**Kick-off: high frequency plastic welding machine**

Our customers weld covers, folders, pouches and blister packs from PVC, PU and PETG sheet. They ask for a floor-standing press welder that one operator can keep busy all shift. We plan 200 machines a year, at a factory cost of no more than EUR 8,000 each.

**Work**
- Sheets up to 600 x 400 mm. Customers' dies up to 400 x 300 mm, 20 to 60 mm high in all, with at least 50 mm left open for loading.
- Seam areas from 15 to 150 cm².
- At least 4 kN on the die.
- 250 welds an hour with one operator. Allow 5 s of heating, 3 s of cooling under pressure, and about 8 s to unload and reload by hand.
- Printed sheets must meet the die within 1 mm.

**Site**
- Indoor workshop, up to 35 °C.
- Supply of 380 V, three phases and neutral, fused at 25 A. Air at 6 bar through a G3/8 connection.
- Within 2.5 m long, 1.3 m deep and 2.0 m high, and no more than 700 kg without dies.
- Work surface between 900 and 1100 mm above the floor, for standing work.

**Safety and rules**
- The frequency stays in the free industrial band, 26.957 to 27.283 MHz, with any die in the range.
- The stray field at the operator's place stays under the occupational limits.
- The press closes only on two hands, with the buttons at least 550 mm apart.
- Electrical equipment to IEC 60204-1. Nobody may reach high voltage through a door that simply opens.

Processes, suppliers and layout are open. Please come back with a concept, its main numbers, and a plain statement of what it doesn't meet.

## Design

**Fourteen seconds a weld**

250 welds an hour leave 14.4 s each. Heating and cooling take 8 s. A ram with 130 mm of stroke at 100 mm/s takes 1.3 s each way. Moving work in and out over 700 mm at 0.5 m/s takes 2.8 s. That makes 13.4 s, so reloading has to happen while the press works. With one tray the 8 s of loading comes on top: 21.4 s, or 168 an hour.

So there are two trays, one on each side of the press. A turntable is the alternative. Two 600 x 400 places back to back swing in a circle of 2 x √(300² + 400²) = 1000 mm, and a 300 mm column behind it uses up the whole 1.3 m depth. Trays that slide sideways use the length, which we have. They are pushed by hand, which saves two drives.

**Where the generator goes**

Three places of 600 mm already make 1.8 m, so a 0.8 m cabinet beside them would reach 2.6 m. On top of the head, 0.6 m more would pass 2.0 m. The generator therefore goes under the table, in a cabinet 740 mm high, which puts the tray tops at 990 mm.

**A jaw open on three sides**

Four columns would be stiffer, but the front pair would stand between operator and die. I choose a C-frame with two 6 mm side plates, 470 mm wide overall. The press force acts 535 mm from the column's middle. Two plates 300 mm deep have a section modulus of 180,000 mm³, so bending gives 4712 x 535 / 180,000 = 14 N/mm². The lower jaw is weaker, as its plates are only 100 mm deep: 4712 x 272 / 20,000 = 64 N/mm² at the haunch, without counting the hood. Both stay far below S235's yield point. But the load pulses 250 times an hour and pulls at the haunch's inner corner, so the fatigue life of the welds there isn't shown. It must be worked out, with the hood counted, before release.

Cast sides with 15 mm walls would weigh about 68 kg each against 30 kg, and would need patterns. Laser-cut plate needs none.

**Force, daylight and a level die**

An 80 mm cylinder at 6 bar gives 3.0 kN, which is too little. A 100 mm one gives π x 50² x 0.6 = 4.7 kN. The platen opens 128 mm above the tray, so a 60 mm die leaves 68 mm. Threaded collars on two stop rods set the lowest point anywhere from 70 to 130 mm of travel.

Two 30 mm rods in four bronze bushes guide the ram. Customers' dies are never quite flat, so the platen hangs from a levelling plate that rocks on a central cone and is set by six M12 screws.

**The tray can't carry the press**

Held only at its pins, a 10 mm aluminium tray would bow by 4712 x 486³ / (48 x 70,000 x 55,000) = 2.9 mm. Instead it floats: springs hold it 3 mm above a ground steel anvil, and the ram pushes it down onto that. The rails and the steel carriage then see only the springs.

Size 15 profile rails guide the carriages. A laden tray of 28 kg brings ½ x 28 x 0.5² = 3.5 J to the stop, where a 9 J shock absorber with a rigid nose takes it. A magnet holds the tray, and a sensor lets the press start only within 0.3 mm of the stop.

**4.5 kW at 27 MHz for this money**

A transistor generator with automatic matching would hold its frequency, but I expect it to take more than half of the cost aim. One air-cooled triode as a self-excited oscillator is far cheaper, and its frequency moves with the load. I accept that and make the tank adjustable.

The tank is an aluminium drum with a hat on a post inside it. The hat's skirt faces the drum across 7 mm of air, which gives 255 of about 370 pF. With 93 nH, the resonance is 1 / (2π√(93 nH x 370 pF)) = 27.1 MHz. The post slides in slots to trim it.

A variable capacitor sets the power. Its insulated rotor couples two stators, so no current crosses a rubbing contact. The operator turns it by a crank on the pedestal, through an insulating rod.

The transformer turns 380 V into 4.0 kV, and six diodes make 1.35 x 4.0 = 5.4 kV of it. At 1.4 A that is 7.6 kW, so 4.5 kW into the work asks for 60% efficiency. The neutral gives 220 V for the motors and the filament's transformer.

Heating for 5 s in 14.4 s leaves about 1.1 kW of loss, plus 0.4 kW of filament. A 350 m³/h fan carries that off with some 13 K of rise.

**Keeping the field in**

The current needs a short, wide way home. Bare aluminium sheets lead it from the anvil up the throat and down the column, and two copper straps take it on to the drum. An earthed pan covers the platen, and a sprung copper-plated loop earths the tray in front. A steel bulkhead keeps the field out of the head. Cables to the head run in a steel conduit.

**Making 200 a year**

At this number, press tools don't pay. Nearly all sheet parts are laser cut, and folded where they need it; the louvred ones are punched with stock tools. The cabinet is sawn from 50 mm square tube. Welding distorts, so the seats for guides and cylinder are bored after the C-frame is stress relieved, and the anvil's ribs are faced square to them. Only the bush housings are cast.

Cylinder, valves, rails, triode, fixed capacitors, diodes, fans, switchgear and buttons are bought.

**Order of assembly**

Weld and coat cabinet, C-frame and table. Thread the head's cables into the C-frame, lower it onto the deck and line its throat. Build the transformer, oscillator and arc suppressor on the bench and bolt them into the cabinet. Fit the other return sheets and the tuning capacitor, then guides, cylinder and ram. Table, anvil and rails follow, then the platen stack and the trays. The wired control panel and switchgear plate go in late, and doors and covers last.

**Check against the brief**

- Sheets, dies and opening: met. Trays are 660 x 590 mm, the platen 580 x 410 mm, and 68 mm stays open over a 60 mm die, where 50 mm is asked.
- 4 kN: met, 4.7 kN at the piston, less a little friction.
- 15 to 150 cm²: to be tested. 4.5 kW gives 30 W/cm² on the largest seam; whether 5 s of that welds PVC, PU and PETG alike isn't shown.
- 250 an hour: to be tested. The sum leaves 1.0 s, and a tray that is pushed in drives the other out, which saves 1.4 s. If the cage's gates lift 130 mm at 0.2 m/s, they take 1.3 s of these 2.4 s for both ways, and 1.1 s is left for valves and timers.
- Register of 1 mm: to be tested. The stop takes 0.3 mm and the tray pins 0.3 mm, and the ram's play comes on top; it has to be worked out at the die, some 400 mm below the bushes. The tray has no stops for the sheet in the model yet, and needs them.
- Frequency band: missed on one setting. I estimate that dies pull it by about 1% either way, and the band allows 0.6%. The tank must be trimmed for the die in use. Before release, that calls for a trimmer worked from outside the cabinet and a monitor that stops the weld outside the band, both tried with the smallest and largest dies. To shift the frequency by 1%, the trimmer must change the 370 pF by 2%, about 7 pF either way. Its plate and insulated shaft in the drum have still to be worked out, as has where the monitor takes its signal and how it drops the weld relay.
- Stray field: missed, as there is no cage round the press. It needs one of earthed mesh, shut whenever the ram moves or the field is on. With the ram at rest on the die and the field off it must open, as the six levelling screws are set there. How its gates clear the trays, what drives them and how their edges meet earth have still to be worked out. The field at the operator's place must then be measured on the first machine, before release.
- Two hands: met for the distance, with 716 mm, for the 550 mm asked, between the start buttons on the table and about as much to the one on the panel. Missed if the air valve sticks: it is single and isn't monitored, so the press would go on closing with the hands off. Nor do the buttons protect a bystander. Before release, a switch must let the press close and heat only while the cage is shut, and a monitored double valve must replace the single one. The switch's two channels, the valve's feedback to the two-hand relay and its room on the bulkhead have still to be worked out. So has how the ram is held down while the cage is open for levelling: the valve's spring lifts it as soon as the current drops, and the knobs then come within about 34 mm of the head, with a hand on them.
- IEC 60204-1 and access to high voltage: missed on the colour of three buttons, the rest to be tested. Door switches and emergency stops drop the high voltage through two channels; the other panels are screwed on. The doors lock by key, and one bleeder alone takes the filter capacitor from 5.4 kV to 60 V in 1 MΩ x 0.5 µF x ln 90 = 2.3 s, where the standard allows 5 s. It doesn't allow red for a reset, so the three red buttons that raise the ram and reset a trip, one on the panel and one on each button box, must become black.
- Supply: met, 14 + 3.3 = 17.3 A of 25 A on the fullest phase. The air inlet is G3/8.
- Up to 35 °C: to be tested. The cabinet's air then leaves at about 48 °C.
- Size: met without the cage, 2240 x 1175 x 1765 mm over crank knob, louvres and screws, within 2500 x 1300 x 2000 mm. That leaves the cage 125 mm in depth and 235 mm in height.
- Work height: met, 990 mm, between 900 and 1100 mm.
- Mass: about 580 kg by estimate without the cage, to be weighed with it.
- Cost: not costed. The single triode, hand-pushed trays and tool-free sheet parts serve it. The cage, trimmer, monitor and double valve add to it, so the machine must be priced with them before release. The model doesn't have these four yet, nor the cage's switch, and still shows the single valve.

design.py (build123d, millimetres) builds the pieces and their assembly, and ends with product, the parts list, where each made piece names the folder of its shop programs. Its other words: bodies: what moves as one, the first standing still; joins: how the copies of a body hold; joints: a tree, each at 0 in the pose drawn; stops: copies that meet at the end of a range; couples: gears, screws, belts and cables; followers: pushed along until they touch; springs: their two ends; order: each copy with the way it comes from, and how far; show: about six seconds of the product at work; bends: pressed aside as the other moves; yearly: how many are made in a year; spec: the ratings, loads, sizes and flows of such a product; drives: what moves each axis; tools: tool points with their payload; harnesses: wires and cables with their ends, holds and runs, cut to length. Part 1 of 9:

FILE: design.py
"""High frequency plastic welder of the 5 kW class at 27.12 MHz, with two trays that slide under one pneumatic press."""
import math
from collections import namedtuple

from build123d import *


def grid(us, vs):
    return [(u, v) for u in us for v in vs]


def both(u):
    return (-u, u)


def row(count, pitch, middle=0):
    return [middle + (k - (count - 1) / 2) * pitch for k in range(count)]


def ring(radius, angles, centre=(0, 0)):
    return [(centre[0] + radius * math.cos(math.radians(a)), centre[1] + radius * math.sin(math.radians(a))) for a in angles]


CLEAR = {3: 3.4, 4: 4.5, 5: 5.5, 6: 6.6, 8: 9, 10: 11, 12: 13.5}
PITCH = {3: 0.5, 4: 0.7, 5: 0.8, 6: 1, 8: 1.25, 10: 1.5, 12: 1.75, 16: 2}
CLINCH_HOLE = {3: 4.2, 4: 5.4, 5: 6.4, 6: 8.7}
RIVET_HOLE = {4: 6, 5: 7, 6: 9, 8: 11}

# Cabinet
BASE_W, BASE_D, BASE_H = 810, 1050, 740
TUBE, TUBE_WALL, TUBE_R = 50, 2.5, 4
FLOOR_Z, DECK_T, CAP_T = 140, 3, 3
OPEN_W, OPEN_D, OPEN_H = BASE_W - 2 * TUBE, BASE_D - 2 * TUBE, BASE_H - TUBE - FLOOR_Z
OPEN_Z, BASE_Y = FLOOR_Z + OPEN_H / 2, BASE_D / 2
DOOR_T, DOOR_DEPTH, DOOR_GAP, DOOR_SPLIT, DOOR_RELIEF, DOOR_SWING = 1.2, 20, 3, 2, 3, 123
DOOR_H = OPEN_H - 2 * DOOR_GAP
PIVOT_IN, PIVOT_BACK, PIVOT_D, PIVOT_THREAD_L = 14, 10, 8, 11  # concealed pivots
LOUVRE_L, LOUVRE_W, LOUVRE_H, LOUVRE_PITCH, LOUVRES, LOUVRE_IN = 80, 16, 6, 30, 15, 106
LATCH_X, LATCH_W, LATCH_H, LATCH_T, LATCH_PIVOT, LATCH_SCREWS = 46, 30, 120, 6, 40, (5, -45)
MULLION_W, MULLION_T, CAM_T = 40, 6, 3
DOOR_LIP = (28, DOOR_H - 20, 2)
LATCH_GRIP = DOOR_DEPTH + DOOR_LIP[2] + MULLION_T
CATCH_X, CATCH_BACK, CATCH_PITCH, CATCH_FOOT = 90, 33, 40, 4
COVER_T, COVER_LAP = 1.2, 15
INLET_EDGE, COVER_SPLIT, COVER_H = -350, 2, OPEN_H + TUBE + 2 * COVER_LAP
REAR_SCREW_X, RIGHT_SCREW_X, INLET_SCREW_X = row(4, 210), row(4, 255, 70), row(2, 80, -415)
RIGHT_LOUVRES = grid(row(2, 400, 60), row(LOUVRES, LOUVRE_PITCH))
FAN_AT, FAN, FAN_BORE, FAN_HUB, FAN_SCREWS = (-240, 140), (200, 200, 60), 192, 70, grid(both(85), both(85))  # in the rear panel
FAN_SLOT, FAN_SLOTS, FAN_SOCKET = (72, 8), grid(both(39), row(15, 11)), (-70, -45)
BACK_LOUVRES = grid(row(3, 110), row(8, LOUVRE_PITCH, 230))
BEARER_X, FRAME_BOLT_Y, CRUSH_D, CRUSH_HOLE = 250, (110, 420, 730, 940), 16, 16.25
DOOR_STUD_IN, STUD_HEIGHT, PANEL_STUD_X = 30, -180, 380  # earth studs
FLOOR_STUDS = [(-340, 105, 180), (340, 105, 180), (-366, 860, 0), (-340, 190, 180), (325, 975, 180), (320, 135, 0), (280, 975, 180)]  # place, and the turn of the lug
RETURN_STUDS, SCREEN_STUD, CHASSIS_STUD = [(150, 218), (-218, 870)], (1055, 960), (-137, -5)  # for minus resistor and grid leak, the sensing lead's screen, and the suppressor
REAR_STUD_X, DECK_STUD, COLUMN_STUDS, BACK_STUD = -290, (-205, 950), grid((1040,), (880, 1200)), (160, -60)
INLET_STUD, CORE_STUDS, HEAD_STUD, PANEL_STUD = (-380, -130), [(0, 290), (130, 245)], (240, 1640), (-170, 135)
DECK_WINDOW, DECK_WINDOW_Y = (300, 166), 905
DECK_CABLE, DECK_LEAD = (-40, 140), (-335, 320)
TRUNK_CABLE_D, GLAND_HOLE, GLAND_PITCH = 9.5, 20.5, 32  # the two screened cables to the head and their M20 glands
CORD_D, LINE_WIRE_D, MAINS_CABLE_D, BOX_CABLE_D, CORDSET_D, SENSOR_D, SENSE_D = 15, 4.2, 6.3, 6.8, 4.8, 4.3, 3.7  # wires and cables
DECK_GLANDS = grid((32,), row(2, GLAND_PITCH, 143))  # over the left upright duct
HV_D, CLEAT_Z, CLEAT_Y, HARNESS_Y = 4.2, 19, row(3, 130, 540), 885
MOUNT, MOUNT_H, TIE_SLOT, TIE_PITCH = 20, 5, (3, 7), 9  # a tie mount, and the two slots of a tie bridge
FLOOR_TIES = {"filament": [(190, 144, 90), (50, 144, 90), (-8, 195, 0), (-70, 240, 90), (-160, 240, 90), (-218, 330, 0), (-218, 470, 0)],  # place, and the cable's turn from y
              "suppressor": [(170, 112, 80), (30, 80, 80), (-80, 68, 90), (-190, 68, 90)],
              "tetrode": [(-245, 335, 0), (-235, 385, -25), (-195, 475, 0)],
              "blower": [(260, 678, 90)]}
M8_SOCKET, DOOR_SOCKETS, PRESSURE_SOCKET_Z = (8, 7), grid(both(7), (14,)), 48
SENSE_AT, SENSE_PLATE, SENSE_SCALE, POT_TAGS = (-311, 135), (66, 76), (20, 4, 11, -45, 270), grid(row(3, 6), (0,))
ISOLATOR_AT, INLET_AT = (-410, 235), (-410, -235)  # in the inlet plate
MAINS_FILTER_AT, MAINS_FILTER, MAINS_FILTER_SCREWS = (-415, 30), (70, 130, 45), grid((0,), both(76))
MAINS_POLE_PITCH, FILTER_POLE_Z, ISOLATOR_BLOCK, ISOLATOR_POLES = 12, 28, (50, 56, 62), (-30, 17)  # the isolator's inlets are in its sole and its outlets in its back

# C-frame
FRAME_W, SIDE_T, SKIN_T = 470, 6, 3
INNER_W = FRAME_W - 2 * SIDE_T
PEDESTAL_W, PEDESTAL_Z, HOOD_T, FOOT_BAR = 540, 845, 5, (30, 15)
COLUMN_Y, BACK_Y, KNEE_Z = 805, 1105, 1235
HEAD_Y, HEAD_Z, TOP_Z = 177, 1400, 1760
SLOPE_Y, TAIL_Z = COLUMN_Y - (HEAD_Z - KNEE_Z), BASE_H + BACK_Y - BASE_D  # both slopes lie at 45 degrees
HEAD_T, PANEL_FRAME_T, BULKHEAD_Y, LINER_T = 15, 5, 650, 2
HEAD_RIB, HEAD_RIB_Y = (8, 60), 130
HAUNCH_Y, HAUNCH_Z, SLOT_PLAY = 692, 985, 0.2  # the haunches behind the table take the jaw's moment into the column
WINDOW, WINDOW_Z = (150, 140), 1095
LINER_SCREWS = grid(both(167), (1053,)) + grid(both(80), (1012,)) + grid(both(167), (880,))
HATCH, HATCH_Y = (400, 380), 430
BACK_OPENING, BACK_OPENING_Z = (400, 780), 1210
HATCH_SCREWS = grid(both(HATCH[0] / 2 + 10), row(3, 170))
BACK_SCREWS = grid(both(BACK_OPENING[0] / 2 + 10), row(4, 245))
BULKHEAD_GLANDS, BULKHEAD_AIR_AT = grid(row(2, GLAND_PITCH, 192), (1725,)), (140, 1440)
ELBOW_TAIL, ELBOW_Z, ELBOW_REACH = 16, 20, 26  # the bulkhead elbows for the air
HOSE_D, PUSH_IN, AIR_BORE = 10, 22, 7  # the air hose, how deep it is pushed into a socket, and the passage behind it
BOX_CABLE_AT, LEAD_HOLE = (185, 805), 16
AIR_UNIT_AT, AIR_UNIT_SCREWS, AIR_HOLE_AT = (990, 1290), [(-4, 30), (-4, 47)], (835, 1450)  # on the right side
VALVE_AT, VALVE_SCREWS, PRESSURE_AT, PRESSURE_SCREWS = (40, 1580), grid(both(22), (0,)), (-70, 1715), grid((0,), both(23))  # on the bulkhead
EXHAUST_AT = (-45, 1590)  # on the bulkhead
HAND_HOLE, HAND_HOLE_AT, HAND_HOLE_SCREWS = (200, 170), (500, 1575), grid(both(112), both(60))  # in the right side, for the stop collars and grease nipples
CONDUIT, CONDUIT_WALL, CONDUIT_R, CONDUIT_Z, CONDUIT_BORE = 30, 1.5, 2.5, (860, 1580), 22

# Table
TABLE_L, TABLE_D, TABLE_Y, TABLE_Z = 2240, 630, 370, 1008
TABLE_H = TABLE_Z - PEDESTAL_Z
APRON_T, END_T, END_RIM = 6, 4, 36
TABLE_IN = TABLE_D - 2 * APRON_T
APRON_MIDDLE = grid((-118, -29, 29, 118), (867, 986)) + grid(both(73), (926,))
APRON_END_X, APRON_END_Z = 1104, (880, 968)
SPLICE, REAR_SPLICE_H, LUG = (280, 155, 10), 94, (24, 140, 10)
REAR_MIDDLE = [(x, z) for x, z in APRON_MIDDLE if z < PEDESTAL_Z + REAR_SPLICE_H]
CHANNEL_H, CHANNEL_W, CHANNEL_T, RAIL_BED = 80, 40, 5, 1
CHANNEL_Y = TABLE_IN / 2 - SPLICE[2]
CHANNEL_Z = PEDESTAL_Z + CHANNEL_H - RAIL_BED
TABLE_BOLT_X, TABLE_BOLT_IN = (-190, 0, 190), 24
RAIL_L, RAIL_W, RAIL_H, RAIL_SEAT, RAIL_PITCH, RAIL_HOLES, RAIL_Y = 2080, 15, 15, 9.7, 60, 35, 277  # profile rail 15
BLOCK_L, BLOCK_W, BLOCK_H, BLOCK_HOLES, BLOCK_X = 61, 34, 28, grid(both(13), both(13)), 294  # square block 15
CARRIAGE_Z, CARRIAGE_T, CARRIAGE_BAR = CHANNEL_Z + BLOCK_H, 10, 36
TRAY_L, TRAY_D, TRAY_T, TRAY_Z, TRAY_TRAVEL, FLOAT = 660, 590, 10, 990, 700, 3
CARRIAGE_END, GRIPS, GRIP = 340, grid(both(160), (-212,)), (110, 32)  # hand slots, behind the front apron
PINS, PIN_D, PIN_THREAD, PIN_HEAD, PIN_RELIEF, PIN_LUG = grid(both(255), both(243)), 14, 8, (19, 5), (6.2, 2), (40, 56)
PIN_BUSH_D, PIN_PLAY = 16, 0.3  # the play lets the warm aluminium tray grow on its steel carriage
BUMPER_D, BUMPER_L, BUMPER_STUD = 15, 30, (4, 10)  # it keeps a finger's room between the trays
TRAY_DIE_HOLES = grid(both(317), row(4, 100))  # M6 for the lower die's clamps
SPRING_D, SPRING_WIRE, SPRING_COILS, SPRING_FREE = 20, 2.2, 3, 27.5  # 130 N each as fitted
SPRING_L = TRAY_Z - TRAY_T - CARRIAGE_Z - CARRIAGE_T
FILM = (610, 440, 0.2)
BUFFER_D, BUFFER_L, MAGNET_H, CROSS_T, CROSS_TAB, STOP_PITCH = 25, 22, 7, 8, 140, 42
DAMPER_AT, DAMPER_L, DAMPER_STROKE, PLUNGER_D = (0, -2), 52, 10, 6  # a laden tray at 0.5 m/s brings 3.5 J; the damper's nose is the rigid stop
SENSOR_GAP = 1.7  # so that it signals only within 0.3 of the stop
STOP_Z = CARRIAGE_Z + CARRIAGE_T / 2
CROSS_WINDOW, CROSS_WINDOW_R, CROSS_WINDOWS = (110, 34), 16, grid(both(160), (PEDESTAL_Z + CHANNEL_H / 2 - STOP_Z,))
INNER_STOP_X, OUTER_STOP_X = CARRIAGE_END - CARRIAGE_BAR - BUFFER_L, TRAY_TRAVEL + CARRIAGE_END + BUFFER_L
STAY_L, STAY_FOOT, STAY_T = 180, 42, 4
ANVIL, ANVIL_SEAT, ANVIL_RIB_T, ANVIL_RIB_Y, ANVIL_SCREW_X = (520, 340, 14), 5, 20, 110, (-200, 0, 200)
ANVIL_Z = TRAY_Z - TRAY_T - FLOAT - ANVIL[2]
RAMP_H, RAMP_ANGLE = 4, 15
RETURN_T, RETURN_W, RETURN_NECK, RETURN_SHOULDER, RETURN_SCREW_X, RETURN_WAY, RETURN_LAND = 1, 310, 130, 900, row(4, 85), (320, 1.5), 50
SILL_Z, SILL_SCREWS, SILL_END = WINDOW_Z - WINDOW[1] / 2 + 1, grid(both(40), (829,)), 838
COLUMN_LINER_X, COLUMN_LINER_Y, COLUMN_LINER_Z = (75, 190), (816, 1043), (940, 1005)
BOX_X, BOX_Z, BOX_L, BOX_D, BOX_BASE_H, BOX_LID_H, BOX_WALL, BUTTON_PITCH = 358, 915, 148, 74, 31, 36, 3, 43
BOX_Y = TABLE_Y - TABLE_D / 2 - BOX_D / 2 - 1
BOX_ENTRY, BOX_FIXING, BOX_CORNERS = 12, grid(both(52), both(20))[1:3], grid(both(BOX_L / 2 - 8), both(BOX_D / 2 - 8))
SHELF_T, SHELF_H, SHELF_SCREW_X, SHELF_SCREW_Z = 3, 58, 55, 869

# Press
RAM_Y, STROKE, AIR_BAR = 420, 130, 6
CYL_BORE, CYL_STROKE, CYL_CAP, CYL_SQUARE, CYL_SPIGOT, CYL_ROD, CYL_REACH = 100, 150, 110, 89, 55, 25, 51  # ISO 15552
CYL_L, CYL_HOLES = 138 + CYL_STROKE, grid(both(CYL_SQUARE / 2), both(CYL_SQUARE / 2))
ROD_THREAD, FINE_PITCH, ROD_THREAD_L, PORT_D, PORT_IN = 20, 1.5, 40, 20.96, 19  # M20 x 1.5 and G1/2
PISTON_TOP, PISTON_H, TIE_BOSS_D = CYL_L - 52, 34, 20
PILOT_D, PILOT_Z, PILOT_BRANCH = 4, 36, (-10, 30)  # the pilot hose, and its ports on check valve and pressure switch
RISER_H, RISER_BORE, RISER_SPIGOT = 45, CYL_SPIGOT + 0.1, (66, 5)
CYL_Z = HEAD_Z + HEAD_T + RISER_H
PRESS_FORCE = round(AIR_BAR * math.pi * CYL_BORE**2 / 40)
RAM_PLATE, RAM_PLATE_Z, RAM_SCREW_SEAT = (490, 340, 19), 1288, 10
RAM_Z = RAM_PLATE_Z + RAM_PLATE[2]
RAM_D, RAM_FLANGE_D, RAM_FLANGE_H, RAM_SPIGOT, RAM_SCREWS = 60, 90, 22, 30, ring(35, (45, 135, 225, 315))
RAM_L = CYL_Z - CYL_REACH - 10 - RAM_Z
GUIDE_X, GUIDE_D, GUIDE_PLAY, GUIDE_L, GUIDE_SEAT = 195, 30, 0.09, 360, 4  # pressing a bush in takes 0.04 of the play
HOUSING_D, HOUSING_L, HOUSING_FLANGE, HOUSING_SCREW_Y, GREASE_BORE = 50, 125, (58, 104, 12), 39, 34
BUSH_D, BUSH_L, BUSH_TIGHT, SCRAPER_H, SCRAPER_LIP = 38, 40, 0.07, 5, 3
HOUSING_LOW = -HEAD_T - 4
NIPPLE_Z = HOUSING_LOW + HOUSING_L / 2
STOP_ROD_X, STOP_ROD_D, STOP_SCREW_D, STOP_STUD, STOP_RELIEF, STOP_UNDERCUT, STOP_NECK = 82, 22, 20, (16, 37), (13, 4), (17.6, 4), (16, 6)
COLLAR_D, COLLAR_H, LOCK_H, LOCK_BACK_OFF, COLLAR_TRAVEL, TOMMY, TOMMY_ANGLES, STOP_CLIP = 44, 20, 12, 2, 60, (6, 7), range(0, 360, 60), (12, 23, 1.3)
COLLAR_Z = HEAD_Z + HEAD_T + STROKE
STOP_SHOULDER = COLLAR_Z - COLLAR_TRAVEL - RAM_Z
STOP_THREAD = (STOP_SHOULDER + STOP_UNDERCUT[1], COLLAR_Z + COLLAR_H + LOCK_H + LOCK_BACK_OFF - RAM_Z)
LEVEL_PLATE, LEVEL_Z, HANGER_SEAT, INSULATOR_SEAT = (490, 340, 20), 1232, 16, 7
DISC_SPRING, DISC_SPRINGS = (31.5, 16.3, 1.75, 2), 3  # DIN 2093 A 31.5, 2.45 high when free, in series: 3.4 kN as fitted
HANGER_D, HANGER_L, HANGER_THREAD_L, HANGER_Z = 16, 60, 18, LEVEL_Z + HANGER_SEAT - DISC_SPRINGS * DISC_SPRING[3]  # ISO 7379
HANGER_HOLE, RAM_SPIGOT_L = HANGER_D + 1, RAM_Z - HANGER_Z - HANGER_L
CONE_D, CONE_NOSE, CONE_H = 104, 56, RAM_PLATE_Z - LEVEL_Z - LEVEL_PLATE[2]
KNOBS, KNOB_D, KNOB_STEM, KNOB_SEAT = grid(both(212), both(121)) + grid((0,), both(92)), 54, 80, (12.5, 4)
KNOB_TURNS = math.ceil((KNOB_SEAT[1] + CONE_H + RAM_PLATE[2]) / PITCH[12])  # until a screw leaves the ram plate
PAN, PAN_T, PAN_SKIRT, PAN_TAIL = (636, 470), 2, 34, 30
PLATEN, PLATEN_Z, PLATEN_SEAT, PLATEN_EDGE_X = (580, 410, 35), 1118, 11, (-217, -83, 83, 217)
DIE_HOLES = grid(row(5, 125), both(170)) + grid(both(250), (0,))  # M8 for die clamps
INSULATORS, INSULATOR_D = grid(both(190), both(120)) + [(0, 0)], (48, 60)
PLATEN_TOP = PLATEN_Z + PLATEN[2]
INSULATOR_H = LEVEL_Z - PAN_T - PLATEN_TOP
SLIDE_W, SLIDE_H, SLIDE_T, SLIDE_Y, SLIDE_Z, SLIDE_FOOT = 115, 216, 3, 133, 1174, 34
SLOT_X, SLOT_Z, SLOT_L = 44, 1212, 160
ARM_DROP, ARM_BACK_Y, ARM_SCREWS = 47, 244, grid(both(35), (222,))
LOOP_W, LOOP_D, LOOP_H, LOOP_Y, LOOP_SCREW_X = 122, 72, 58, 152, 40
FOIL_T, CLAMP_W, CLAMP_T = 0.3, 24, 6
EARTH_W, EARTH_SCREW_X, EARTH_Y, EARTH_Z = 340, (-140, 0, 140), 640, 1202
FEED_W, FEED_SCREW_X, FEED_PLATEN_Y, FEED_BAR_Y, FEED_Z = 100, both(30), 580, 850, 1112
EARTH_BOW, EARTH_BOW_R, FEED_BOW, FEED_BOW_R = (56, -9, 88), 22, (95, 165, 30), 40  # where each strip lifts off and turns, behind its clamp, and its rise or sag

# Control panel
PANEL, PANEL_T, PANEL_Z, PANEL_OPENING = (466, 358), 2, 1580, (424, 312)
PANEL_SCREWS = [p for p in grid(row(3, 221), row(3, 168)) if p != (0, 0)]
DEVICE_HOLE, DEVICE_NOTCH, BEZEL_H, TIMER_FACE, TIMER_DIAL_Y, METER_FACE = 22.5, (3.2, 1.6), 11, 9, 6, 6
TIMERS, TIMER, TIMER_FRAME, TIMER_SCREW = grid(row(4, 87), (60,)), (41, 57), (52, 88, 4), 37
METER_AT, METER, METER_BODY, METER_STUDS = (0, -50), (100, 80, 12), 60, grid(both(40), (-28,))
COUNTER_AT, COUNTER, COUNTER_BODY, COUNTER_WINDOW, COUNTER_WINDOW_AT = (0, -123), (72, 32), (64, 26), (42, 10), (4, 2)
UPPER_ROW, LOWER_ROW, UPPER_X, LOWER_X = -39, -118, (85, 137, 189), (113, 165)
TIMER_DEPTH, SOCKET, OCTAL_PINS, OCTAL_PIN, OCTAL_KEY = 62, (44, 44, 17), ring(8.75, row(8, 45)), (2.4, 11), (7.8, 14)
BLOCK_DEPTH, LAMP_DEPTH, COUNTER_DEPTH, METER_DEPTH, POLE_WELL = 44, 42, 55, 48, 5
SOCKET_POLES = dict(zip("23148576", grid(row(4, 10), both(16))))  # each terminal's mark and place
BLOCK_POLES = dict(zip(("13", "14", "21", "22"), grid(both(7), both(12))))  # 13 and 14 make, 21 and 22 break
STOP_POLES = dict(zip(("11", "12", "21", "22"), BLOCK_POLES.values()))  # both break
LAMP_POLES, COUNTER_POLES, METER_POLES = (dict(zip("+-", grid(both(x), (0,)))) for x in (5, 12, 14))
HEAD_RAIL_AT, PANEL_LOOM_Z, METER_BACK = (320, 1615), 2, 36

# Tuning capacitor
TUNE_Z, TUNE_D, TUNE_PLAY, TUNE_FLAT, TUNE_ROD_D, TAIL_D = 792, 12, 0.06, (1, 16), 16, 10
MODULE, PINION_TEETH, WHEEL_TEETH, BACKLASH = 1, 60, 108, 0.08
ROTOR_SWING, STOP_PIN, STOP_PIN_R, STOP_GROOVE = 90, (5, 14), 36, (6, 7)
CRANK_SWING = ROTOR_SWING * WHEEL_TEETH / PINION_TEETH
DIAL, DIAL_T, DIAL_SCREWS, DIAL_SCALE = (95, 100), 1, grid(both(40), both(43)), (35, 5, 41, -90 - CRANK_SWING, 2 * CRANK_SWING)
TUNE_BUSH_D, TUNE_BUSH_L, TUNE_BUSH_TIGHT, TUNE_BUSH_FLANGE, WAVE_T = 22, 12, 0.06, (28, 3), 0.5
CRANK_Y, CRANK_L, CRANK_R, CRANK_HUB, CRANK_ARM = -TUNE_BUSH_FLANGE[1] - WAVE_T, 20, 30, 26, (18, 8)
PINION_FACE, PINION_HUB, PINION_PIN, WHEEL_FACE, WHEEL_HUB = 12, (20, 10), (3, 20), 8, (34, 12)
ROTOR_Z = TUNE_Z + MODULE * (PINION_TEETH + WHEEL_TEETH) / 2
CHEEK, CHEEK_EARS, CHEEK_Y, CHEEK_SCREW_X = (300, 230, 12), (380, 19), 848, 172
VANE_T, VANE_PITCH, ROTOR_VANES, ROTOR_R, STATOR, STATOR_NOTCH = 2, 12, 3, 110, (244, 118), 25  # rotor vanes in each of the two stators
SPACER_L, STATOR_TIES, STATOR_EDGE, STATOR_SPLIT = VANE_PITCH - VANE_T, grid(both(108), (80,)), 5, 30
STATOR_Y, STATOR_L = CHEEK_Y + CHEEK[2] + SPACER_L, ROTOR_VANES * VANE_PITCH + VANE_T
REAR_STATOR_Y = STATOR_Y + STATOR_L + STATOR_SPLIT
ROTOR_Y, REAR_CHEEK_Y = STATOR_Y + VANE_PITCH / 2, REAR_STATOR_Y + STATOR_L + SPACER_L
FRONT_VANES, REAR_VANES = ([y + k * VANE_PITCH for k in range(ROTOR_VANES + 1)] for y in (STATOR_Y, REAR_STATOR_Y))
TURNING_VANES = [y + VANE_PITCH / 2 for y in FRONT_VANES[:-1] + REAR_VANES[:-1]]
STRAP_W, STRAP_T, STRAP_RISE_Y, STRAP_RUN_Z, STRAP_ARCH, FEED_POST_Z = 40, 1, 922, 754, (80, 34), 1000
TAB_X, TAB_W, TAB_Z, TAB_DROP, LAP_Y, LAP_Z = 70, 50, ROTOR_Z - 3, 35, 1043, 850
STRAP_SCREWS = grid(both(10), (0,))
MATCH_W, MATCH_R, MATCH_Y, MATCH_FOOT_X = 36, 45, 1019, 97
BOND_Y, BOND_W, BOND_X, BOND_FOOT = 907, 60, 146, 15
SENSE_CHOKE_AT, SENSE_BYPASS_AT = grid((1020,), (1045, 995))
SHAFT_Y, PINION_Y = (CHEEK_Y - WAVE_T - length for length in (WHEEL_FACE + WHEEL_HUB[1], PINION_FACE + PINION_HUB[1]))
TUNE_ROD_Y, ROTOR_NUT_Y = CRANK_Y - CRANK_L, TURNING_VANES[-1] + VANE_T
ROD_SHOULDER, ROD_SEAT, ROD_PIN, TUNE_ROD_L = (y - TUNE_ROD_Y for y in (TUNE_BUSH_L, PINION_Y, PINION_Y + PINION_HUB[1] / 2, CHEEK_Y + CHEEK[2] - 1))
SHAFT_COLLAR, SHAFT_VANES, SHAFT_TAIL = (y - SHAFT_Y for y in (CHEEK_Y + CHEEK[2], ROTOR_Y, REAR_CHEEK_Y - 0.5))

# Oscillator
DRUM_Y, DRUM_D, DRUM_T, DRUM_Z, DRUM_H = 760, 440, 2, 310, 360
DRUM_PLATE, DRUM_PLATE_T, DRUM_POSTS = 444, 3, grid(both(198), both(198))
LID_PLATE, SEAM_R = 486, 233
SEAM_SCREWS, DOOR_SEAM_SCREWS = ring(SEAM_R, row(16, 16, 10)), ring(SEAM_R, row(5, 20, 190))
LID_Z = DRUM_Z + DRUM_H
HAT_D, HAT_T, HAT_SKIRT, HAT_Z, HAT_HOLE = 422, 3, 150, 500, 160
TANK_POST_AT, TANK_POST_D, TANK_SLOT, HAT_PROPS = (-85, 80), 30, 70, [(-50, -180), (185, 0)]
DRUM_DOOR_ARC, DRUM_DOOR_LAP, DRUM_DOOR_SILL = (144, 236), 6, 15  # the opening and the lap beside it in degrees, the lap below it in mm
DRUM_DOOR_H = LID_Z - HAT_Z - HAT_T
DRUM_DOOR_SCREWS = grid((DRUM_DOOR_ARC[0] - DRUM_DOOR_LAP / 2, DRUM_DOOR_ARC[1] + DRUM_DOOR_LAP / 2), (25, 115))  # angle, and depth under the lid
TRIODE_AT, RADIATOR_D, GRID_RING_Z, GRID_SCREW_R = (0, -50), 110, 55, 38
ANODE_FEET = ring(118, (30, 150, 270), TRIODE_AT)
TRIODE_HOLES, ANODE_MOUTH = ring(65, range(-30, 330, 60)), 210
TRIODE_SCREWS = TRIODE_HOLES[:3]
FILAMENT_STUDS, FILAMENT_Z = grid(both(11), (0,)), (82, 100)
DISC_D, DISC_H, ANODE_T, BYPASS_D, BYPASS_H = 70, 32, 4, 30, 24
CHOKE_D, CHOKE_L, CHOKE_WIRE, CHOKE_TURNS, CHOKE_START, CHOKE_COIL_L = 30, 90, 1.6, 30, 28, 54
ANODE_Z = HAT_Z + HAT_T + DISC_H
GRID_Z = ANODE_Z + ANODE_T + GRID_RING_Z
DUCT_D, DUCT_WALL, BLOWER_SCREWS, BLOWER_DROP, BLOWER_OFFSET = 120, 4, grid(both(52), both(52)), 88, 38
TAP_AT, TAP_L = (-22, -25), 13
LID_DISCS, LID_CHOKES, LID_LEADS = [(125, -50), (-135, -20), (120, 105)], [(150, 35), (-110, 85)], [(-125, -115), (-160, 45)]
GRID_LEAD_AT = (178, 88)
GRILLE, GRILLE_SCREWS = 160, grid(both(68), both(68))
GRID_ROD_D, GRID_COIL_R, GRID_COIL_X, GRID_TURNS, PALM_L = 6, 20, 82, 3, 20
PALM_T, PALM_W, PALM_NECK = (factor * GRID_ROD_D for factor in (0.4, 1.96, 1.2))
GRID_RISE = LID_Z - DISC_H - GRID_Z - PALM_T
STRAP_FOOT, LID_BYPASS, CATHODE_BOLT, CATHODE_W = (0, 140), (60, -140), (FILAMENT_STUDS[0][0], -150), 16

# High-voltage supply
TX_Y, LIMB, STACK, TX_WINDOW = 360, 60, 80, (70, 160)
LIMB_X = row(3, LIMB + TX_WINDOW[0])
CORE_W, CORE_H = 3 * LIMB + 2 * TX_WINDOW[0], 2 * LIMB + TX_WINDOW[1]
FORMER_T, PRIMARY_T, BARRIER_T, SECONDARY_T, PRIMARY_H, SECONDARY_H = 2, 8, 4, 12, 140, 120
FORMER_PLAY = 0.7
PRIMARY_Y, SECONDARY_Y = (STACK / 2 + FORMER_PLAY + FORMER_T + build for build in (PRIMARY_T / 2, PRIMARY_T + BARRIER_T + SECONDARY_T))  # where their leads leave
MAINS_VOLTS, TX_VA, PRIMARY_TURNS, SECONDARY_TURNS = 380, 8000, 154, 1610  # star to star, to 4000 V
TX_ANGLE, TX_ANGLE_T, TX_ANGLE_L, TX_TIE_X, TX_TIE_Z, TX_FOOT_X, TX_FOOT_Y, TX_POST_X = 50, 5, 320, 65, 30, 140, 70, 100
TX_ROD_Y, TX_ROD_L = 75, CORE_H + 15
TX_BOLT_HOLE, CORE_WASHER = 13, (22, 10.2, 2)
RECTIFIER, DIODE, DIODE_PITCH, DIODE_SCREW_Y, DIODE_POLE_Y = (260, 180, 8), (22, 100, 20), 30, 42, 25
DIODE_X, DIODE_TOP = row(6, DIODE_PITCH), CORE_H + DISC_H + RECTIFIER[2] + DIODE[2]
FILTER_AT, FILAMENT_AT, GRID_LEAK_AT, FOOT_T = (280, 360), (-285, 530), (-290, 760), 2
BLEEDERS, DAMPING_AT, MINUS_AT = grid((290, 335), (560,)), (245, 560), (262, 245)
BLEEDER, GRID_LEAK, RESISTOR_Z, RESISTOR_TAG = (28, 134), (40, 240), 50, (22, 12)
FILTER_SCREWS, FILAMENT_SCREWS = grid(both(44), (0,)), grid(both(45), both(52))
BLEEDER_SCREWS, GRID_LEAK_SCREWS = (grid((0,), both(length / 2 + 11)) for d, length in (BLEEDER, GRID_LEAK))
FILTER_STUDS, FILTER_STUD_Z, WINDING_STUDS, WINDING_STUD_Z = grid(both(18), (0,)), (150, 160), grid(both(18), both(40)), (78, 92)
EARTH_TAB = (45, 0, 106)
AIR_SWITCH_AT, AIR_SWITCH_SCREWS = (290, 760), grid((0,), both(42))

# Arc suppressor and switchgear
ARC_AT, ARC_CHASSIS, ARC_T, ARC_FEET = (-175, 150), (250, 130, 30), 2, grid(both(137), both(45))
ARC_SOCKET_AT, ARC_TX_AT, ARC_STRIP_AT, ARC_BOARD_AT = (-77, -12), (-77, 38), (-77, -52), (47, 0)
ARC_SOCKET_X, ARC_TX_X, ARC_STRIP_X, ARC_SOCKET_H = 25, 33, 35, 12
ARC_SCREWS = [(x + dx, y) for (x, y), half in ((ARC_SOCKET_AT, ARC_SOCKET_X), (ARC_TX_AT, ARC_TX_X), (ARC_STRIP_AT, ARC_STRIP_X)) for dx in both(half)]
TUBE_PINS, ARC_TX_TAGS, STRIP_WAYS = range(54, 360, 72), grid(both(7), (16,)) + grid(row(4, 7), (-16,)), row(6, 9.5)
BOARD_T, BOARD_R, BOARD_HOLE, BOARD_HOLE_IN, BOARD_LIFT, PLUG_Y, PLUG_H, TRIP_STAGE_X = 1.6, 2, 3.2, 6, 10, 47, 12, 35
SUPPRESSOR_BOARD, OVERLOAD_BOARD = (140, 110, BOARD_T), (80, 110, BOARD_T)
SUPPLY_PLUG = (5.08, "+24V", "GND", "CHAIN_IN", "CHAIN_OUT", "LAMP")
PLUGS = {"Suppressor board": {"J1": ((TRIP_STAGE_X, -PLUG_Y), *SUPPLY_PLUG),  # middle, pitch and each pin's signal
                              "J2": ((44, PLUG_Y), 5.08, "POT_TOP", "THRESHOLD", "POT_FOOT"),
                              "J3": ((20, PLUG_Y), 5.08, "DIE", "GND"),
                              "J4": ((-42, PLUG_Y), 7.62, "MIDDLE", "WINDING"),
                              "J5": ((-36, -PLUG_Y), 7.62, "SCREEN", "CATHODE", "GRID")},
         "Overload board": {"J1": ((0, -PLUG_Y), *SUPPLY_PLUG),
                            "J2": ((-14, PLUG_Y), 7.62, "RETURN", "GND"),
                            "J3": ((12, PLUG_Y), 5.08, "METER", "GND")}}
GEAR_X, GEAR_Y, GEAR_W, GEAR_T, GEAR_FLANGE, GEAR_FEET = 180, 200, 340, 2, 34, both(120)
GEAR_H = BASE_H - DECK_T - TUBE - FLOOR_Z
DIN_L, DIN_Z, DIN_SCREW_X = 250, (480, 321, 186), both(119)
TRUNK_W, TRUNK_H, TRUNK_T, TRUNK_SLOT, TRUNK_PITCH, TRUNK_BARB = 40, 80, 1.5, 8, 12.5, 0.8
WIRE_DUCT_L, WIRE_DUCT_Z, LOOM_Z, UPRIGHT_L, UPRIGHT_X, UPRIGHT_Z = 256, (397, 245, 123), 538, 375, 150, 285
POWER_GAPS, WAY_PITCH, ENTRY_BACK = (0, 50, 87.5, 100), TRUNK_PITCH / 3, 8  # the fingers that are snapped out of the ducts for the power wires
WAYS = {"B": "RIGHT1 RIGHT2 STOP4 HALT4 RAISE2 STOP5 HALT5 24V POWER REARM1 REARM2 RESET METER1 METER2 OVER",  # each core has a way of its own: button trunk
        "T": "ARC HF CLEAR ARM READY PICK HOLD START SHUT TIME WELD LOW DOWN 0V SAFE",  # timer trunk
        "L": "STOP2 STOP3 HALT2 HALT3 LEFT1 LEFT2 SAFE RAISE1", "R": "STOP3 STOP4 HALT3 HALT4 RIGHT1 RIGHT2 RAISE1 RAISE2",  # button boxes
        "S": "24V 0V TRAY", "U": "24V 0V TRAY", "D": "STOP1 HALT1 STOP2 HALT2", "A": "SAFE AIR", "Z": "1",  # tray sensors, doors, airflow switch, spare
        "V": "DOWN 0V", "P": "DOWN FULL", "E": "FULL LOW", "C": "SAFE TOP",  # valve, pressure switch, exhaust switch, the cylinder's reed switch
        **dict.fromkeys("1234", "L N PE")}  # suppressor, filament, fan, blower
TERMINALS = {"Terminal block": ("X", (52, 27, "BT"), (34, 49, "LZRZSUDA")),  # tag, and each deck's height, the depth of its entries and its ways
             "Mains terminals": ("M", (46, 26, "1234")),
             "Head terminals": ("H", (46, 26, "BTVPEC"))}
SWITCHGEAR = {"Main breaker": (54, 82, 76, "1 3 5", "2 4 6"),  # width, height, depth, upper and lower terminals
              "Control breaker": (36, 82, 76, "3 1", "4 2"),
              "Power supply": (40, 90, 104, "+1 +2 -1 -2", "PE N L"),
              "Safety relay": (22.5, 98, 114, "A1 S33 S34 S21 13", "A2 S11 S12 S22 14"),
              "Two-hand relay": (22.5, 98, 114, "A1 T11 T12 Y1 13 23", "A2 T21 T22 Y2 14 24"),
              "Warm-up timer": (18, 90, 68, "A1 15", "A2 18"),
              "Contactor": (45, 84, 96, "A1 1 3 5 13 21", "A2 2 4 6 14 22"),
              "Relay": (14, 76, 70, "A1 11 14", "A2 21 24"),
              "Guided relay": (22.5, 76, 70, "A1 13 23 31", "A2 14 24 32"),
              **{fuse: (8, 60, 50, "1", "2") for fuse in ("Motor fuse", "Filament fuse", "Suppressor fuse")}}
DEVICES = {"KT": ("Warm-up timer", 0, -111), "KH": ("Two-hand relay", 0, -88), "KS": ("Safety relay", 0, -63), "G": ("Power supply", 0, -28),  # piece, rail and place along it
           "F1": ("Motor fuse", 0, 0), "F2": ("Filament fuse", 0, 9), "F3": ("Suppressor fuse", 0, 18), "Q2": ("Control breaker", 0, 42), "Q1": ("Main breaker", 0, 88),
           "K1": ("Contactor", 1, 99), "K8": ("Contactor", 1, 53), "K2": ("Contactor", 1, 7), "K9": ("Relay", 1, -24), "K7": ("Guided relay", 1, -43), "K4": ("Guided relay", 1, -66),
           "K6": ("Relay", 1, -85), "K5": ("Relay", 1, -100), "K3": ("Relay", 1, -115),
           "X": ("Terminal block", 2, -50), "M": ("Mains terminals", 2, 87.5)}
OVERLOAD_AT, EARTH_BAR_AT, EARTH_BAR_SCREWS, RETURN_HOLE_AT = (-35, 57), (95, 52), grid(both(55), (0,)), (50, 78)
EARTH_WAYS, EARTH_WAY_Z = row(10, 9), 7


# Modelling helpers; each adds its feature to the part that is being built
def block(xs, ys, zs, mode=Mode.ADD):
    with Locations((sum(xs) / 2, sum(ys) / 2, sum(zs) / 2)):
        Box(abs(xs[1] - xs[0]), abs(ys[1] - ys[0]), abs(zs[1] - zs[0]), mode=mode)


def pad(size, start, end, at=((0, 0),), on=Plane.XY, r=0, mode=Mode.ADD):
    with BuildSketch(on.offset(start)) as s:
        with Locations(*at):
            RectangleRounded(*size[:2], r) if r else Rectangle(*size[:2])
    extrude(s.sketch, end - start, dir=on.z_dir, mode=mode)


def boss(d, start, end, at=((0, 0),), on=Plane.XY, mode=Mode.ADD):
    with BuildSketch(on.offset(start)) as s:
        with Locations(*at):
            Circle(d / 2)
    extrude(s.sketch, end - start, dir=on.z_dir, mode=mode)


def holes(d, start, end, at=((0, 0),), on=Plane.XY):
    boss(d, start, end, at, on, Mode.SUBTRACT)


def window(size, start, end, at=((0, 0),), on=Plane.XY, r=0):
    pad(size, start, end, at, on, r, Mode.SUBTRACT)


def hexagon(flats, start, end, mode=Mode.ADD):
    with BuildSketch(Plane.XY.offset(start)) as s:
        RegularPolygon(flats / 2, 6, major_radius=False)
    extrude(s.sketch, end - start, mode=mode)


def prism(points, start, end, on=Plane.XY, r=0, mode=Mode.ADD):
    with BuildSketch(on.offset(start)) as s:
        Polygon(*points, align=None)
        if r:
            fillet(s.vertices(), r)
    extrude(s.sketch, end - start, dir=on.z_dir, mode=mode)


def turned(profile, mode=Mode.ADD):
    """A profile of (radius, z), revolved about Z."""
    with BuildSketch(Plane.XZ) as s:
        Polygon(*profile, align=None)
    revolve(s.sketch, Axis.Z, mode=mode)


def folded(line, t, r, start, end, on=Plane.YZ):
    """Sheet of thickness t along a middle line, with inside radius r at every corner."""
    with BuildSketch(on.offset(start)) as s:
        with BuildLine() as middle:
            FilletPolyline(*line, radius=r + t / 2)
        trace(middle.edges(), line_width=t)
    extrude(s.sketch, end - start, dir=on.z_dir)


def louvres(at, t):
    """Hoods pressed up from a sheet whose outer face is z = 0, open toward -y."""
    with BuildPart(mode=Mode.PRIVATE) as hood:
        Wedge(LOUVRE_L, LOUVRE_H, LOUVRE_W, LOUVRE_H, LOUVRE_W, LOUVRE_L - LOUVRE_H, LOUVRE_W, align=(Align.CENTER, Align.MIN, Align.CENTER), rotation=(90, 0, 0))
    for z, mode in ((0, Mode.ADD), (-t, Mode.SUBTRACT)):
        with Locations(*[(x, y, z) for x, y in at]):
            add(hood.part, mode=mode)


def scale_marks(radius, length, count, first, sweep):
    """The place and length of each mark; every fifth one is longer."""
    return [(Rot(Z=first + sweep * k / (count - 1)) * Pos(radius, 0), length * (1 if k % 5 else 1.6)) for k in range(count)]


def ticks(radius, length, count, first, sweep, z, centre=(0, 0)):
    with BuildSketch(Plane.XY.offset(z)) as s:
        for place, long in scale_marks(radius, length, count, first, sweep):
            with Locations(Pos(*centre) * place):
                Rectangle(long, 0.4, align=(Align.MIN, Align.CENTER))
    extrude(s.sketch, -0.3, mode=Mode.SUBTRACT)


def teeth(count, start, end, first=0):
    """Involute teeth of 20 degrees on their root circle, the first so many degrees from +x."""
    pitch, pressure = MODULE * count / 2, math.radians(20)
    base, root, tip = pitch * math.cos(pressure), pitch - 1.25 * MODULE, pitch + MODULE

    def flank(radius, side):
        roll = math.acos(min(base / radius, 1))
        half = (math.pi * MODULE / 2 - BACKLASH) / (2 * pitch) + math.tan(pressure) - pressure - math.tan(roll) + roll
        return radius * math.cos(half), side * radius * math.sin(half)

    foot, inside = max(base, root - 0.1), root - 0.5
    with BuildSketch(mode=Mode.PRIVATE) as tooth:
        with BuildLine():
            for side in both(1):
                ThreePointArc(*[flank(radius, side) for radius in (foot, pitch, tip)])
            Line(flank(tip, -1), flank(tip, 1))
            Polyline(flank(foot, -1), flank(inside, -1), flank(inside, 1), flank(foot, 1))
        make_face()
    with BuildSketch(Plane.XY.offset(start)) as s:
        Circle(root)
        with PolarLocations(0, count, first):
            add(tooth.sketch)
    extrude(s.sketch, end - start, dir=(0, 0, 1))


def sleeve(outer, inner, length):
    with BuildPart() as p:
        boss(outer, 0, length)
        holes(inner, 0, length)
    return p.part


def tapped_post(d, length, thread, depth):
    with BuildPart() as p:
        boss(d, 0, length)
        chamfer(p.edges().filter_by(GeomType.CIRCLE), 1)
        holes(thread, 0, depth)
        holes(thread, length - depth, length)
    return p.part


# Standard parts
CAP_HEAD = {3: (5.5, 2.5), 4: (7, 3), 5: (8.5, 4), 6: (10, 5), 8: (13, 6), 10: (16, 8), 12: (18, 10)}
PAN_HEAD = {3: (5.6, 2.4), 4: (8, 3.1), 5: (9.5, 3.7), 6: (12, 4.6)}
HEX_FLATS = {4: 7, 5: 8, 6: 10, 8: 13, 10: 16, 12: 18, 16: 24, 20: 30}
HEX_HEAD_H = {5: 3.5, 6: 4, 8: 5.3, 10: 6.4, 12: 7.5}
NUT_H = {4: 3.2, 5: 4.7, 6: 5.2, 8: 6.8, 10: 8.4, 12: 10.8, 16: 14.8}
WASHER = {6: (12, 6.4, 1.6), 8: (16, 8.4, 1.6)}
CLINCH_BODY = {3: (6.3, 1.5), 4: (7.9, 2), 5: (8.7, 2), 6: (11, 4)}
RIVET_BODY = {4: (10, 4.5), 5: (11, 5), 6: (12, 5), 8: (18, 9)}  # length as set, and how much of it has no thread
SUNK_D, SUNK_H = 13.44, 3.72  # ISO 10642 M6


def shank(d, length):
    return [(0, -length), (d / 2 - 0.4, -length), (d / 2, 0.4 - length)]


def make_cap_screw(d, length):
    head, key = CAP_HEAD[d]
    with BuildPart() as p:
        turned([*shank(d, length), (d / 2, 0), (head / 2, 0), (head / 2, 0.9 * d), (head / 2 - 0.1 * d, d), (0, d)])
        hexagon(key, 0.45 * d, d, Mode.SUBTRACT)
    return p.part


def make_pan_screw(d, length):
    head, high = PAN_HEAD[d]
    with BuildPart() as p:
        turned([*shank(d, length), (d / 2, 0), (head / 2, 0), (head / 2, 0.45 * high), (0.43 * head, 0.8 * high), (0.3 * head, high), (0, high)])
        window((0.5 * head, 0.12 * head), 0.4 * high, high)
        window((0.12 * head, 0.5 * head), 0.4 * high, high)
    return p.part


def make_hex_bolt(d, length):
    with BuildPart() as p:
        turned([*shank(d, length), (d / 2, 0), (0, 0)])
        hexagon(HEX_FLATS[d], 0, HEX_HEAD_H[d])
    return p.part


def make_sunk_screw(d, length):
    with BuildPart() as p:
        turned([*shank(d, length), (d / 2, -SUNK_H), (SUNK_D / 2, 0), (0, 0)])
        hexagon(4, -2.6, 0, Mode.SUBTRACT)
    return p.part


def make_set_screw(d, length):
    with BuildPart() as p:
        turned([*shank(d, length), (d / 2, 0), (0, 0)])
        hexagon(d / 2, -2.3, 0, Mode.SUBTRACT)
    return p.part


def make_thumb_screw():
    """DIN 464, M4 x 8."""
    with BuildPart() as p:
        turned([*shank(4, 8), (2, 0), (4, 0), (4, 6), (8, 6), (8, 9.1), (7.6, 9.5), (0, 9.5)])
    return p.part


def make_nut(d, thin=False):
    high = d / 2 if thin else NUT_H[d]
    with BuildPart() as p:
        hexagon(HEX_FLATS[d], 0, high)
        holes(d, 0, high)
    return p.part


def make_washer(d):
    return sleeve(*WASHER[d])


def make_rivet_nut(d):
    """Its flush head is z = 0."""
    length, plain = RIVET_BODY[d]
    with BuildPart() as p:
        boss(RIVET_HOLE[d], -length, 0)  # without the bulge that setting raises behind the wall
        holes(d, -length, 0)
        holes(CLEAR[d], -plain, 0)
    return p.part

def make_clinch_nut(d):
    """Its body stands on the sheet's far face, at z = 0."""
    body, high = CLINCH_BODY[d]
    with BuildPart() as p:
        boss(body, 0, high)
        boss(CLINCH_HOLE[d], -0.9, 0)
        holes(d, -0.9, high)
    return p.part


def make_wing_nut():
    with BuildPart() as p:
        turned([(0, 0), (6, 0), (4.8, 7.8), (0, 7.8)])
        for side in both(1):
            prism([(side * 4, 2.8), (side * 5.5, 2.8), (side * 15, 11), (side * 15, 15), (side * 9, 15), (side * 4, 7.8)], -1.2, 1.2, Plane.XZ)
        holes(6, 0, 8)
    return p.part


def make_gland(thread, flats, cable):
    with BuildPart() as p:
        turned([(0, -8), (thread / 2, -8), (thread / 2, 5.5), (flats / 2 + 0.9, 5.5), (flats / 2 + 0.9, 16), (thread / 2, 22), (0, 22)])
        hexagon(flats, 0, 3.5)
        holes(cable, -8, 22)
    return p.part


def make_gland_nut(thread, flats, high):
    with BuildPart() as p:
        hexagon(flats, 0, high)
        holes(thread, 0, high)
    return p.part


def make_grommet(hole, bore, t=DECK_T):
    """Its smaller, tapered lip is pushed through the hole."""
    with BuildPart() as p:
        lip, barb = 0.575 * hole, 0.56 * hole
        turned([(bore / 2, 2), (lip, 2), (lip, 0), (hole / 2, 0), (hole / 2, -t), (barb, -t), (barb, -t - 1), (hole / 2, -t - 2), (bore / 2, -t - 2)])
    return p.part


def make_cable_tie():
    """Drawn tight round a cable behind its grommet, it takes a pull off the terminals."""
    with BuildPart() as p:
        boss(9.4, 0, 3.6)
        block(both(2.5), (3, 9), (0, 3.6))
        holes(7, 0, 3.6)
    return p.part


def make_earth_stud():
    with BuildPart() as p:
        turned([(0, 0), (4, 0), (4, 1), (3, 1), (3, 9.6), (2.6, 10), (0, 10)])
    return p.part


def make_ring_terminal():
    """Its barrel points along +y."""
    with BuildPart() as p:
        boss(12, 0, 1)
        block(both(3), (0, 14), (0, 1))
        boss(6, -22, -10, [(0, 3.5)], Plane.XZ)
        holes(4, -22, -16, [(0, 3.5)], Plane.XZ)
        holes(6.4, 0, 1)
    return p.part


def make_tie_mount():
    """The cable runs along Y, and its tie through the saddle."""
    with BuildPart() as p:
        pad((MOUNT, MOUNT), 0, 1.5, r=2)
        pad((MOUNT / 2, MOUNT / 2), 0, MOUNT_H)
        window((MOUNT, 5.4), 1.5, 3.5)
    return p.part


def make_lead_cleat():
    """Screws onto a stud, and grips the anode lead along Y."""
    with BuildPart() as p:
        hexagon(13, 1, CLEAT_Z - 4)
        boss(11, -5, 5, [(0, CLEAT_Z)], Plane.XZ)
        holes(HV_D, -7, 7, [(0, CLEAT_Z)], Plane.XZ)
        window((1, 10), CLEAT_Z, 2 * CLEAT_Z)
        holes(6, 1, 12)
    return p.part


# Cabinet
def square_tube(length):
    """Along X about its middle."""
    pad((TUBE, TUBE), *both(length / 2), on=Plane.YZ, r=TUBE_R)
    window((TUBE - 2 * TUBE_WALL,) * 2, *both(length / 2), on=Plane.YZ, r=TUBE_R - TUBE_WALL)


def pivot_x(opening):
    return opening / 2 - DOOR_GAP - PIVOT_IN


def cover_screws(xs):
    return grid(xs, both((OPEN_H + TUBE) / 2))


def make_leg():
    with BuildPart() as p:
        square_tube(BASE_H - 2 * CAP_T)
    return p.part


def make_leg_cap():
    with BuildPart() as p:
        pad((TUBE, TUBE), 0, CAP_T, r=TUBE_R)
    return p.part


def make_foot_plate():
    with BuildPart() as p:
        pad((TUBE, TUBE), 0, CAP_T, r=TUBE_R)
        holes(12, 0, CAP_T)  # drains the leg
    return p.part


def door_rail(opening):
    """+Y faces the opening and +Z the outside."""
    with BuildPart() as p:
        square_tube(opening)
        holes(RIVET_HOLE[6], -TUBE / 2, 0, grid(both(pivot_x(opening)), (TUBE / 2 - PIVOT_BACK,)), Plane.XZ)
        holes(RIVET_HOLE[4], -TUBE / 2, 0, [(x + dx, TUBE / 2 - CATCH_BACK) for x, dx in grid(both(CATCH_X), both(CATCH_PITCH / 2))], Plane.XZ)
    return p.part


def cover_rail(opening, xs):
    square_tube(opening)
    holes(RIVET_HOLE[5], 0, TUBE / 2, grid(xs, (0,)))


def make_front_rail():
    return door_rail(OPEN_W)


def make_left_rail():
    return door_rail(OPEN_D)


def make_rear_rail():
    """The two holes in its -Y face take the matching coil's foot in the upper rail, and drain the lower one."""
    with BuildPart() as p:
        cover_rail(OPEN_W, REAR_SCREW_X)
        holes(RIVET_HOLE[5], 0, TUBE / 2, about((0, TUBE / 2 - BASE_D), MATCH_SCREWS), Plane.XZ)
    return p.part


def make_right_rail():
    with BuildPart() as p:
        cover_rail(OPEN_D, RIGHT_SCREW_X + INLET_SCREW_X)
    return p.part


def make_deck_bearer():
    with BuildPart() as p:
        square_tube(OPEN_D)
        holes(CRUSH_HOLE, -TUBE, TUBE, [(y - BASE_Y, 0) for y in FRAME_BOLT_Y])
        holes(RIVET_HOLE[6], -TUBE, 0, [(GEAR_Y - GEAR_FLANGE / 2 - BASE_Y, 0)])
    return p.part


def make_floor_bearer():
    with BuildPart() as p:
        square_tube(OPEN_W)
        holes(CRUSH_HOLE, -TUBE, TUBE, grid(both(TX_FOOT_X), (0,)))
    return p.part


def make_crush_tube():
    """Keeps a bearer's walls apart under a bolt."""
    return sleeve(CRUSH_D, CLEAR[10], TUBE)


def about(centre, points):
    return [(centre[0] + u, centre[1] + v) for u, v in points]


CHEEK_SCREWS = grid(both(CHEEK_SCREW_X), (CHEEK_Y + CHEEK[2] / 2, REAR_CHEEK_Y + CHEEK[2] / 2))
MATCH_SCREWS, TAB_SCREWS, LAP_SCREWS = (about(middle, STRAP_SCREWS) for middle in ((MATCH_FOOT_X, MATCH_Y), (TAB_X, MATCH_Y), (TAB_X, LAP_Z)))
LID_BOND_SCREWS, DECK_BOND_SCREWS = (grid(both(BOND_X + dx), [BOND_Y + dy for dy, _ in STRAP_SCREWS]) for dx in both(BOND_FOOT))


def make_deck():
    """Its top is z = 0; x and y are the cabinet's."""
    with BuildPart() as p:
        pad((OPEN_W, OPEN_D), -DECK_T, 0, [(0, BASE_Y)])
        window(DECK_WINDOW, -DECK_T, 0, [(0, DECK_WINDOW_Y)], r=15)
        holes(12, -DECK_T, 0, grid(both(BEARER_X), FRAME_BOLT_Y))
        holes(40, -DECK_T, 0, [DECK_CABLE])
        holes(GLAND_HOLE, -DECK_T, 0, DECK_GLANDS)
        holes(LEAD_HOLE, -DECK_T, 0, [DECK_LEAD])
        holes(10.5, -DECK_T, 0, [SENSE_AT])
        holes(CLINCH_HOLE[5], -DECK_T, 0, CHEEK_SCREWS + DECK_BOND_SCREWS)
    return p.part


FLOOR_SCREWS = (about(FILTER_AT, FILTER_SCREWS) + about(BLEEDERS[0], BLEEDER_SCREWS) + about(FILAMENT_AT, FILAMENT_SCREWS) + about(ARC_AT, ARC_FEET)
                + about(AIR_SWITCH_AT, AIR_SWITCH_SCREWS) + about(GRID_LEAK_AT, GRID_LEAK_SCREWS)
                + about(BLEEDERS[1], BLEEDER_SCREWS) + about(DAMPING_AT, BLEEDER_SCREWS) + about(MINUS_AT, [(y, x) for x, y in BLEEDER_SCREWS]))
GEAR_SCREWS = about((GEAR_X, GEAR_Y - GEAR_FLANGE / 2), grid(GEAR_FEET, (0,)))
TX_BOLTS = about((0, TX_Y), grid(both(TX_FOOT_X), both(TX_FOOT_Y)))


def make_floor():
    with BuildPart() as p:
        pad((OPEN_W, OPEN_D), -DECK_T, 0, [(0, BASE_Y)])
        holes(12, -DECK_T, 0, TX_BOLTS)
        holes(CLEAR[8], -DECK_T, 0, about((0, DRUM_Y), DRUM_POSTS))
        holes(CLINCH_HOLE[5], -DECK_T, 0, FLOOR_SCREWS)
        holes(CLINCH_HOLE[6], -DECK_T, 0, GEAR_SCREWS)
        with BuildSketch():
            with Locations(*[Pos(x, y) * Rot(Z=turn) for ties in FLOOR_TIES.values() for x, y, turn in ties]):
                with Locations(*grid(both(TIE_PITCH / 2), (0,))):
                    RectangleRounded(*TIE_SLOT, 1)
        extrude(amount=-DECK_T, mode=Mode.SUBTRACT)
    return p.part


def make_mullion():
    with BuildPart() as p:
        pad((MULLION_W, OPEN_H), -MULLION_T, 0)
    return p.part


def door_edges(opening, side):
    return sorted((side * DOOR_SPLIT / 2, side * (opening / 2 - DOOR_GAP)))
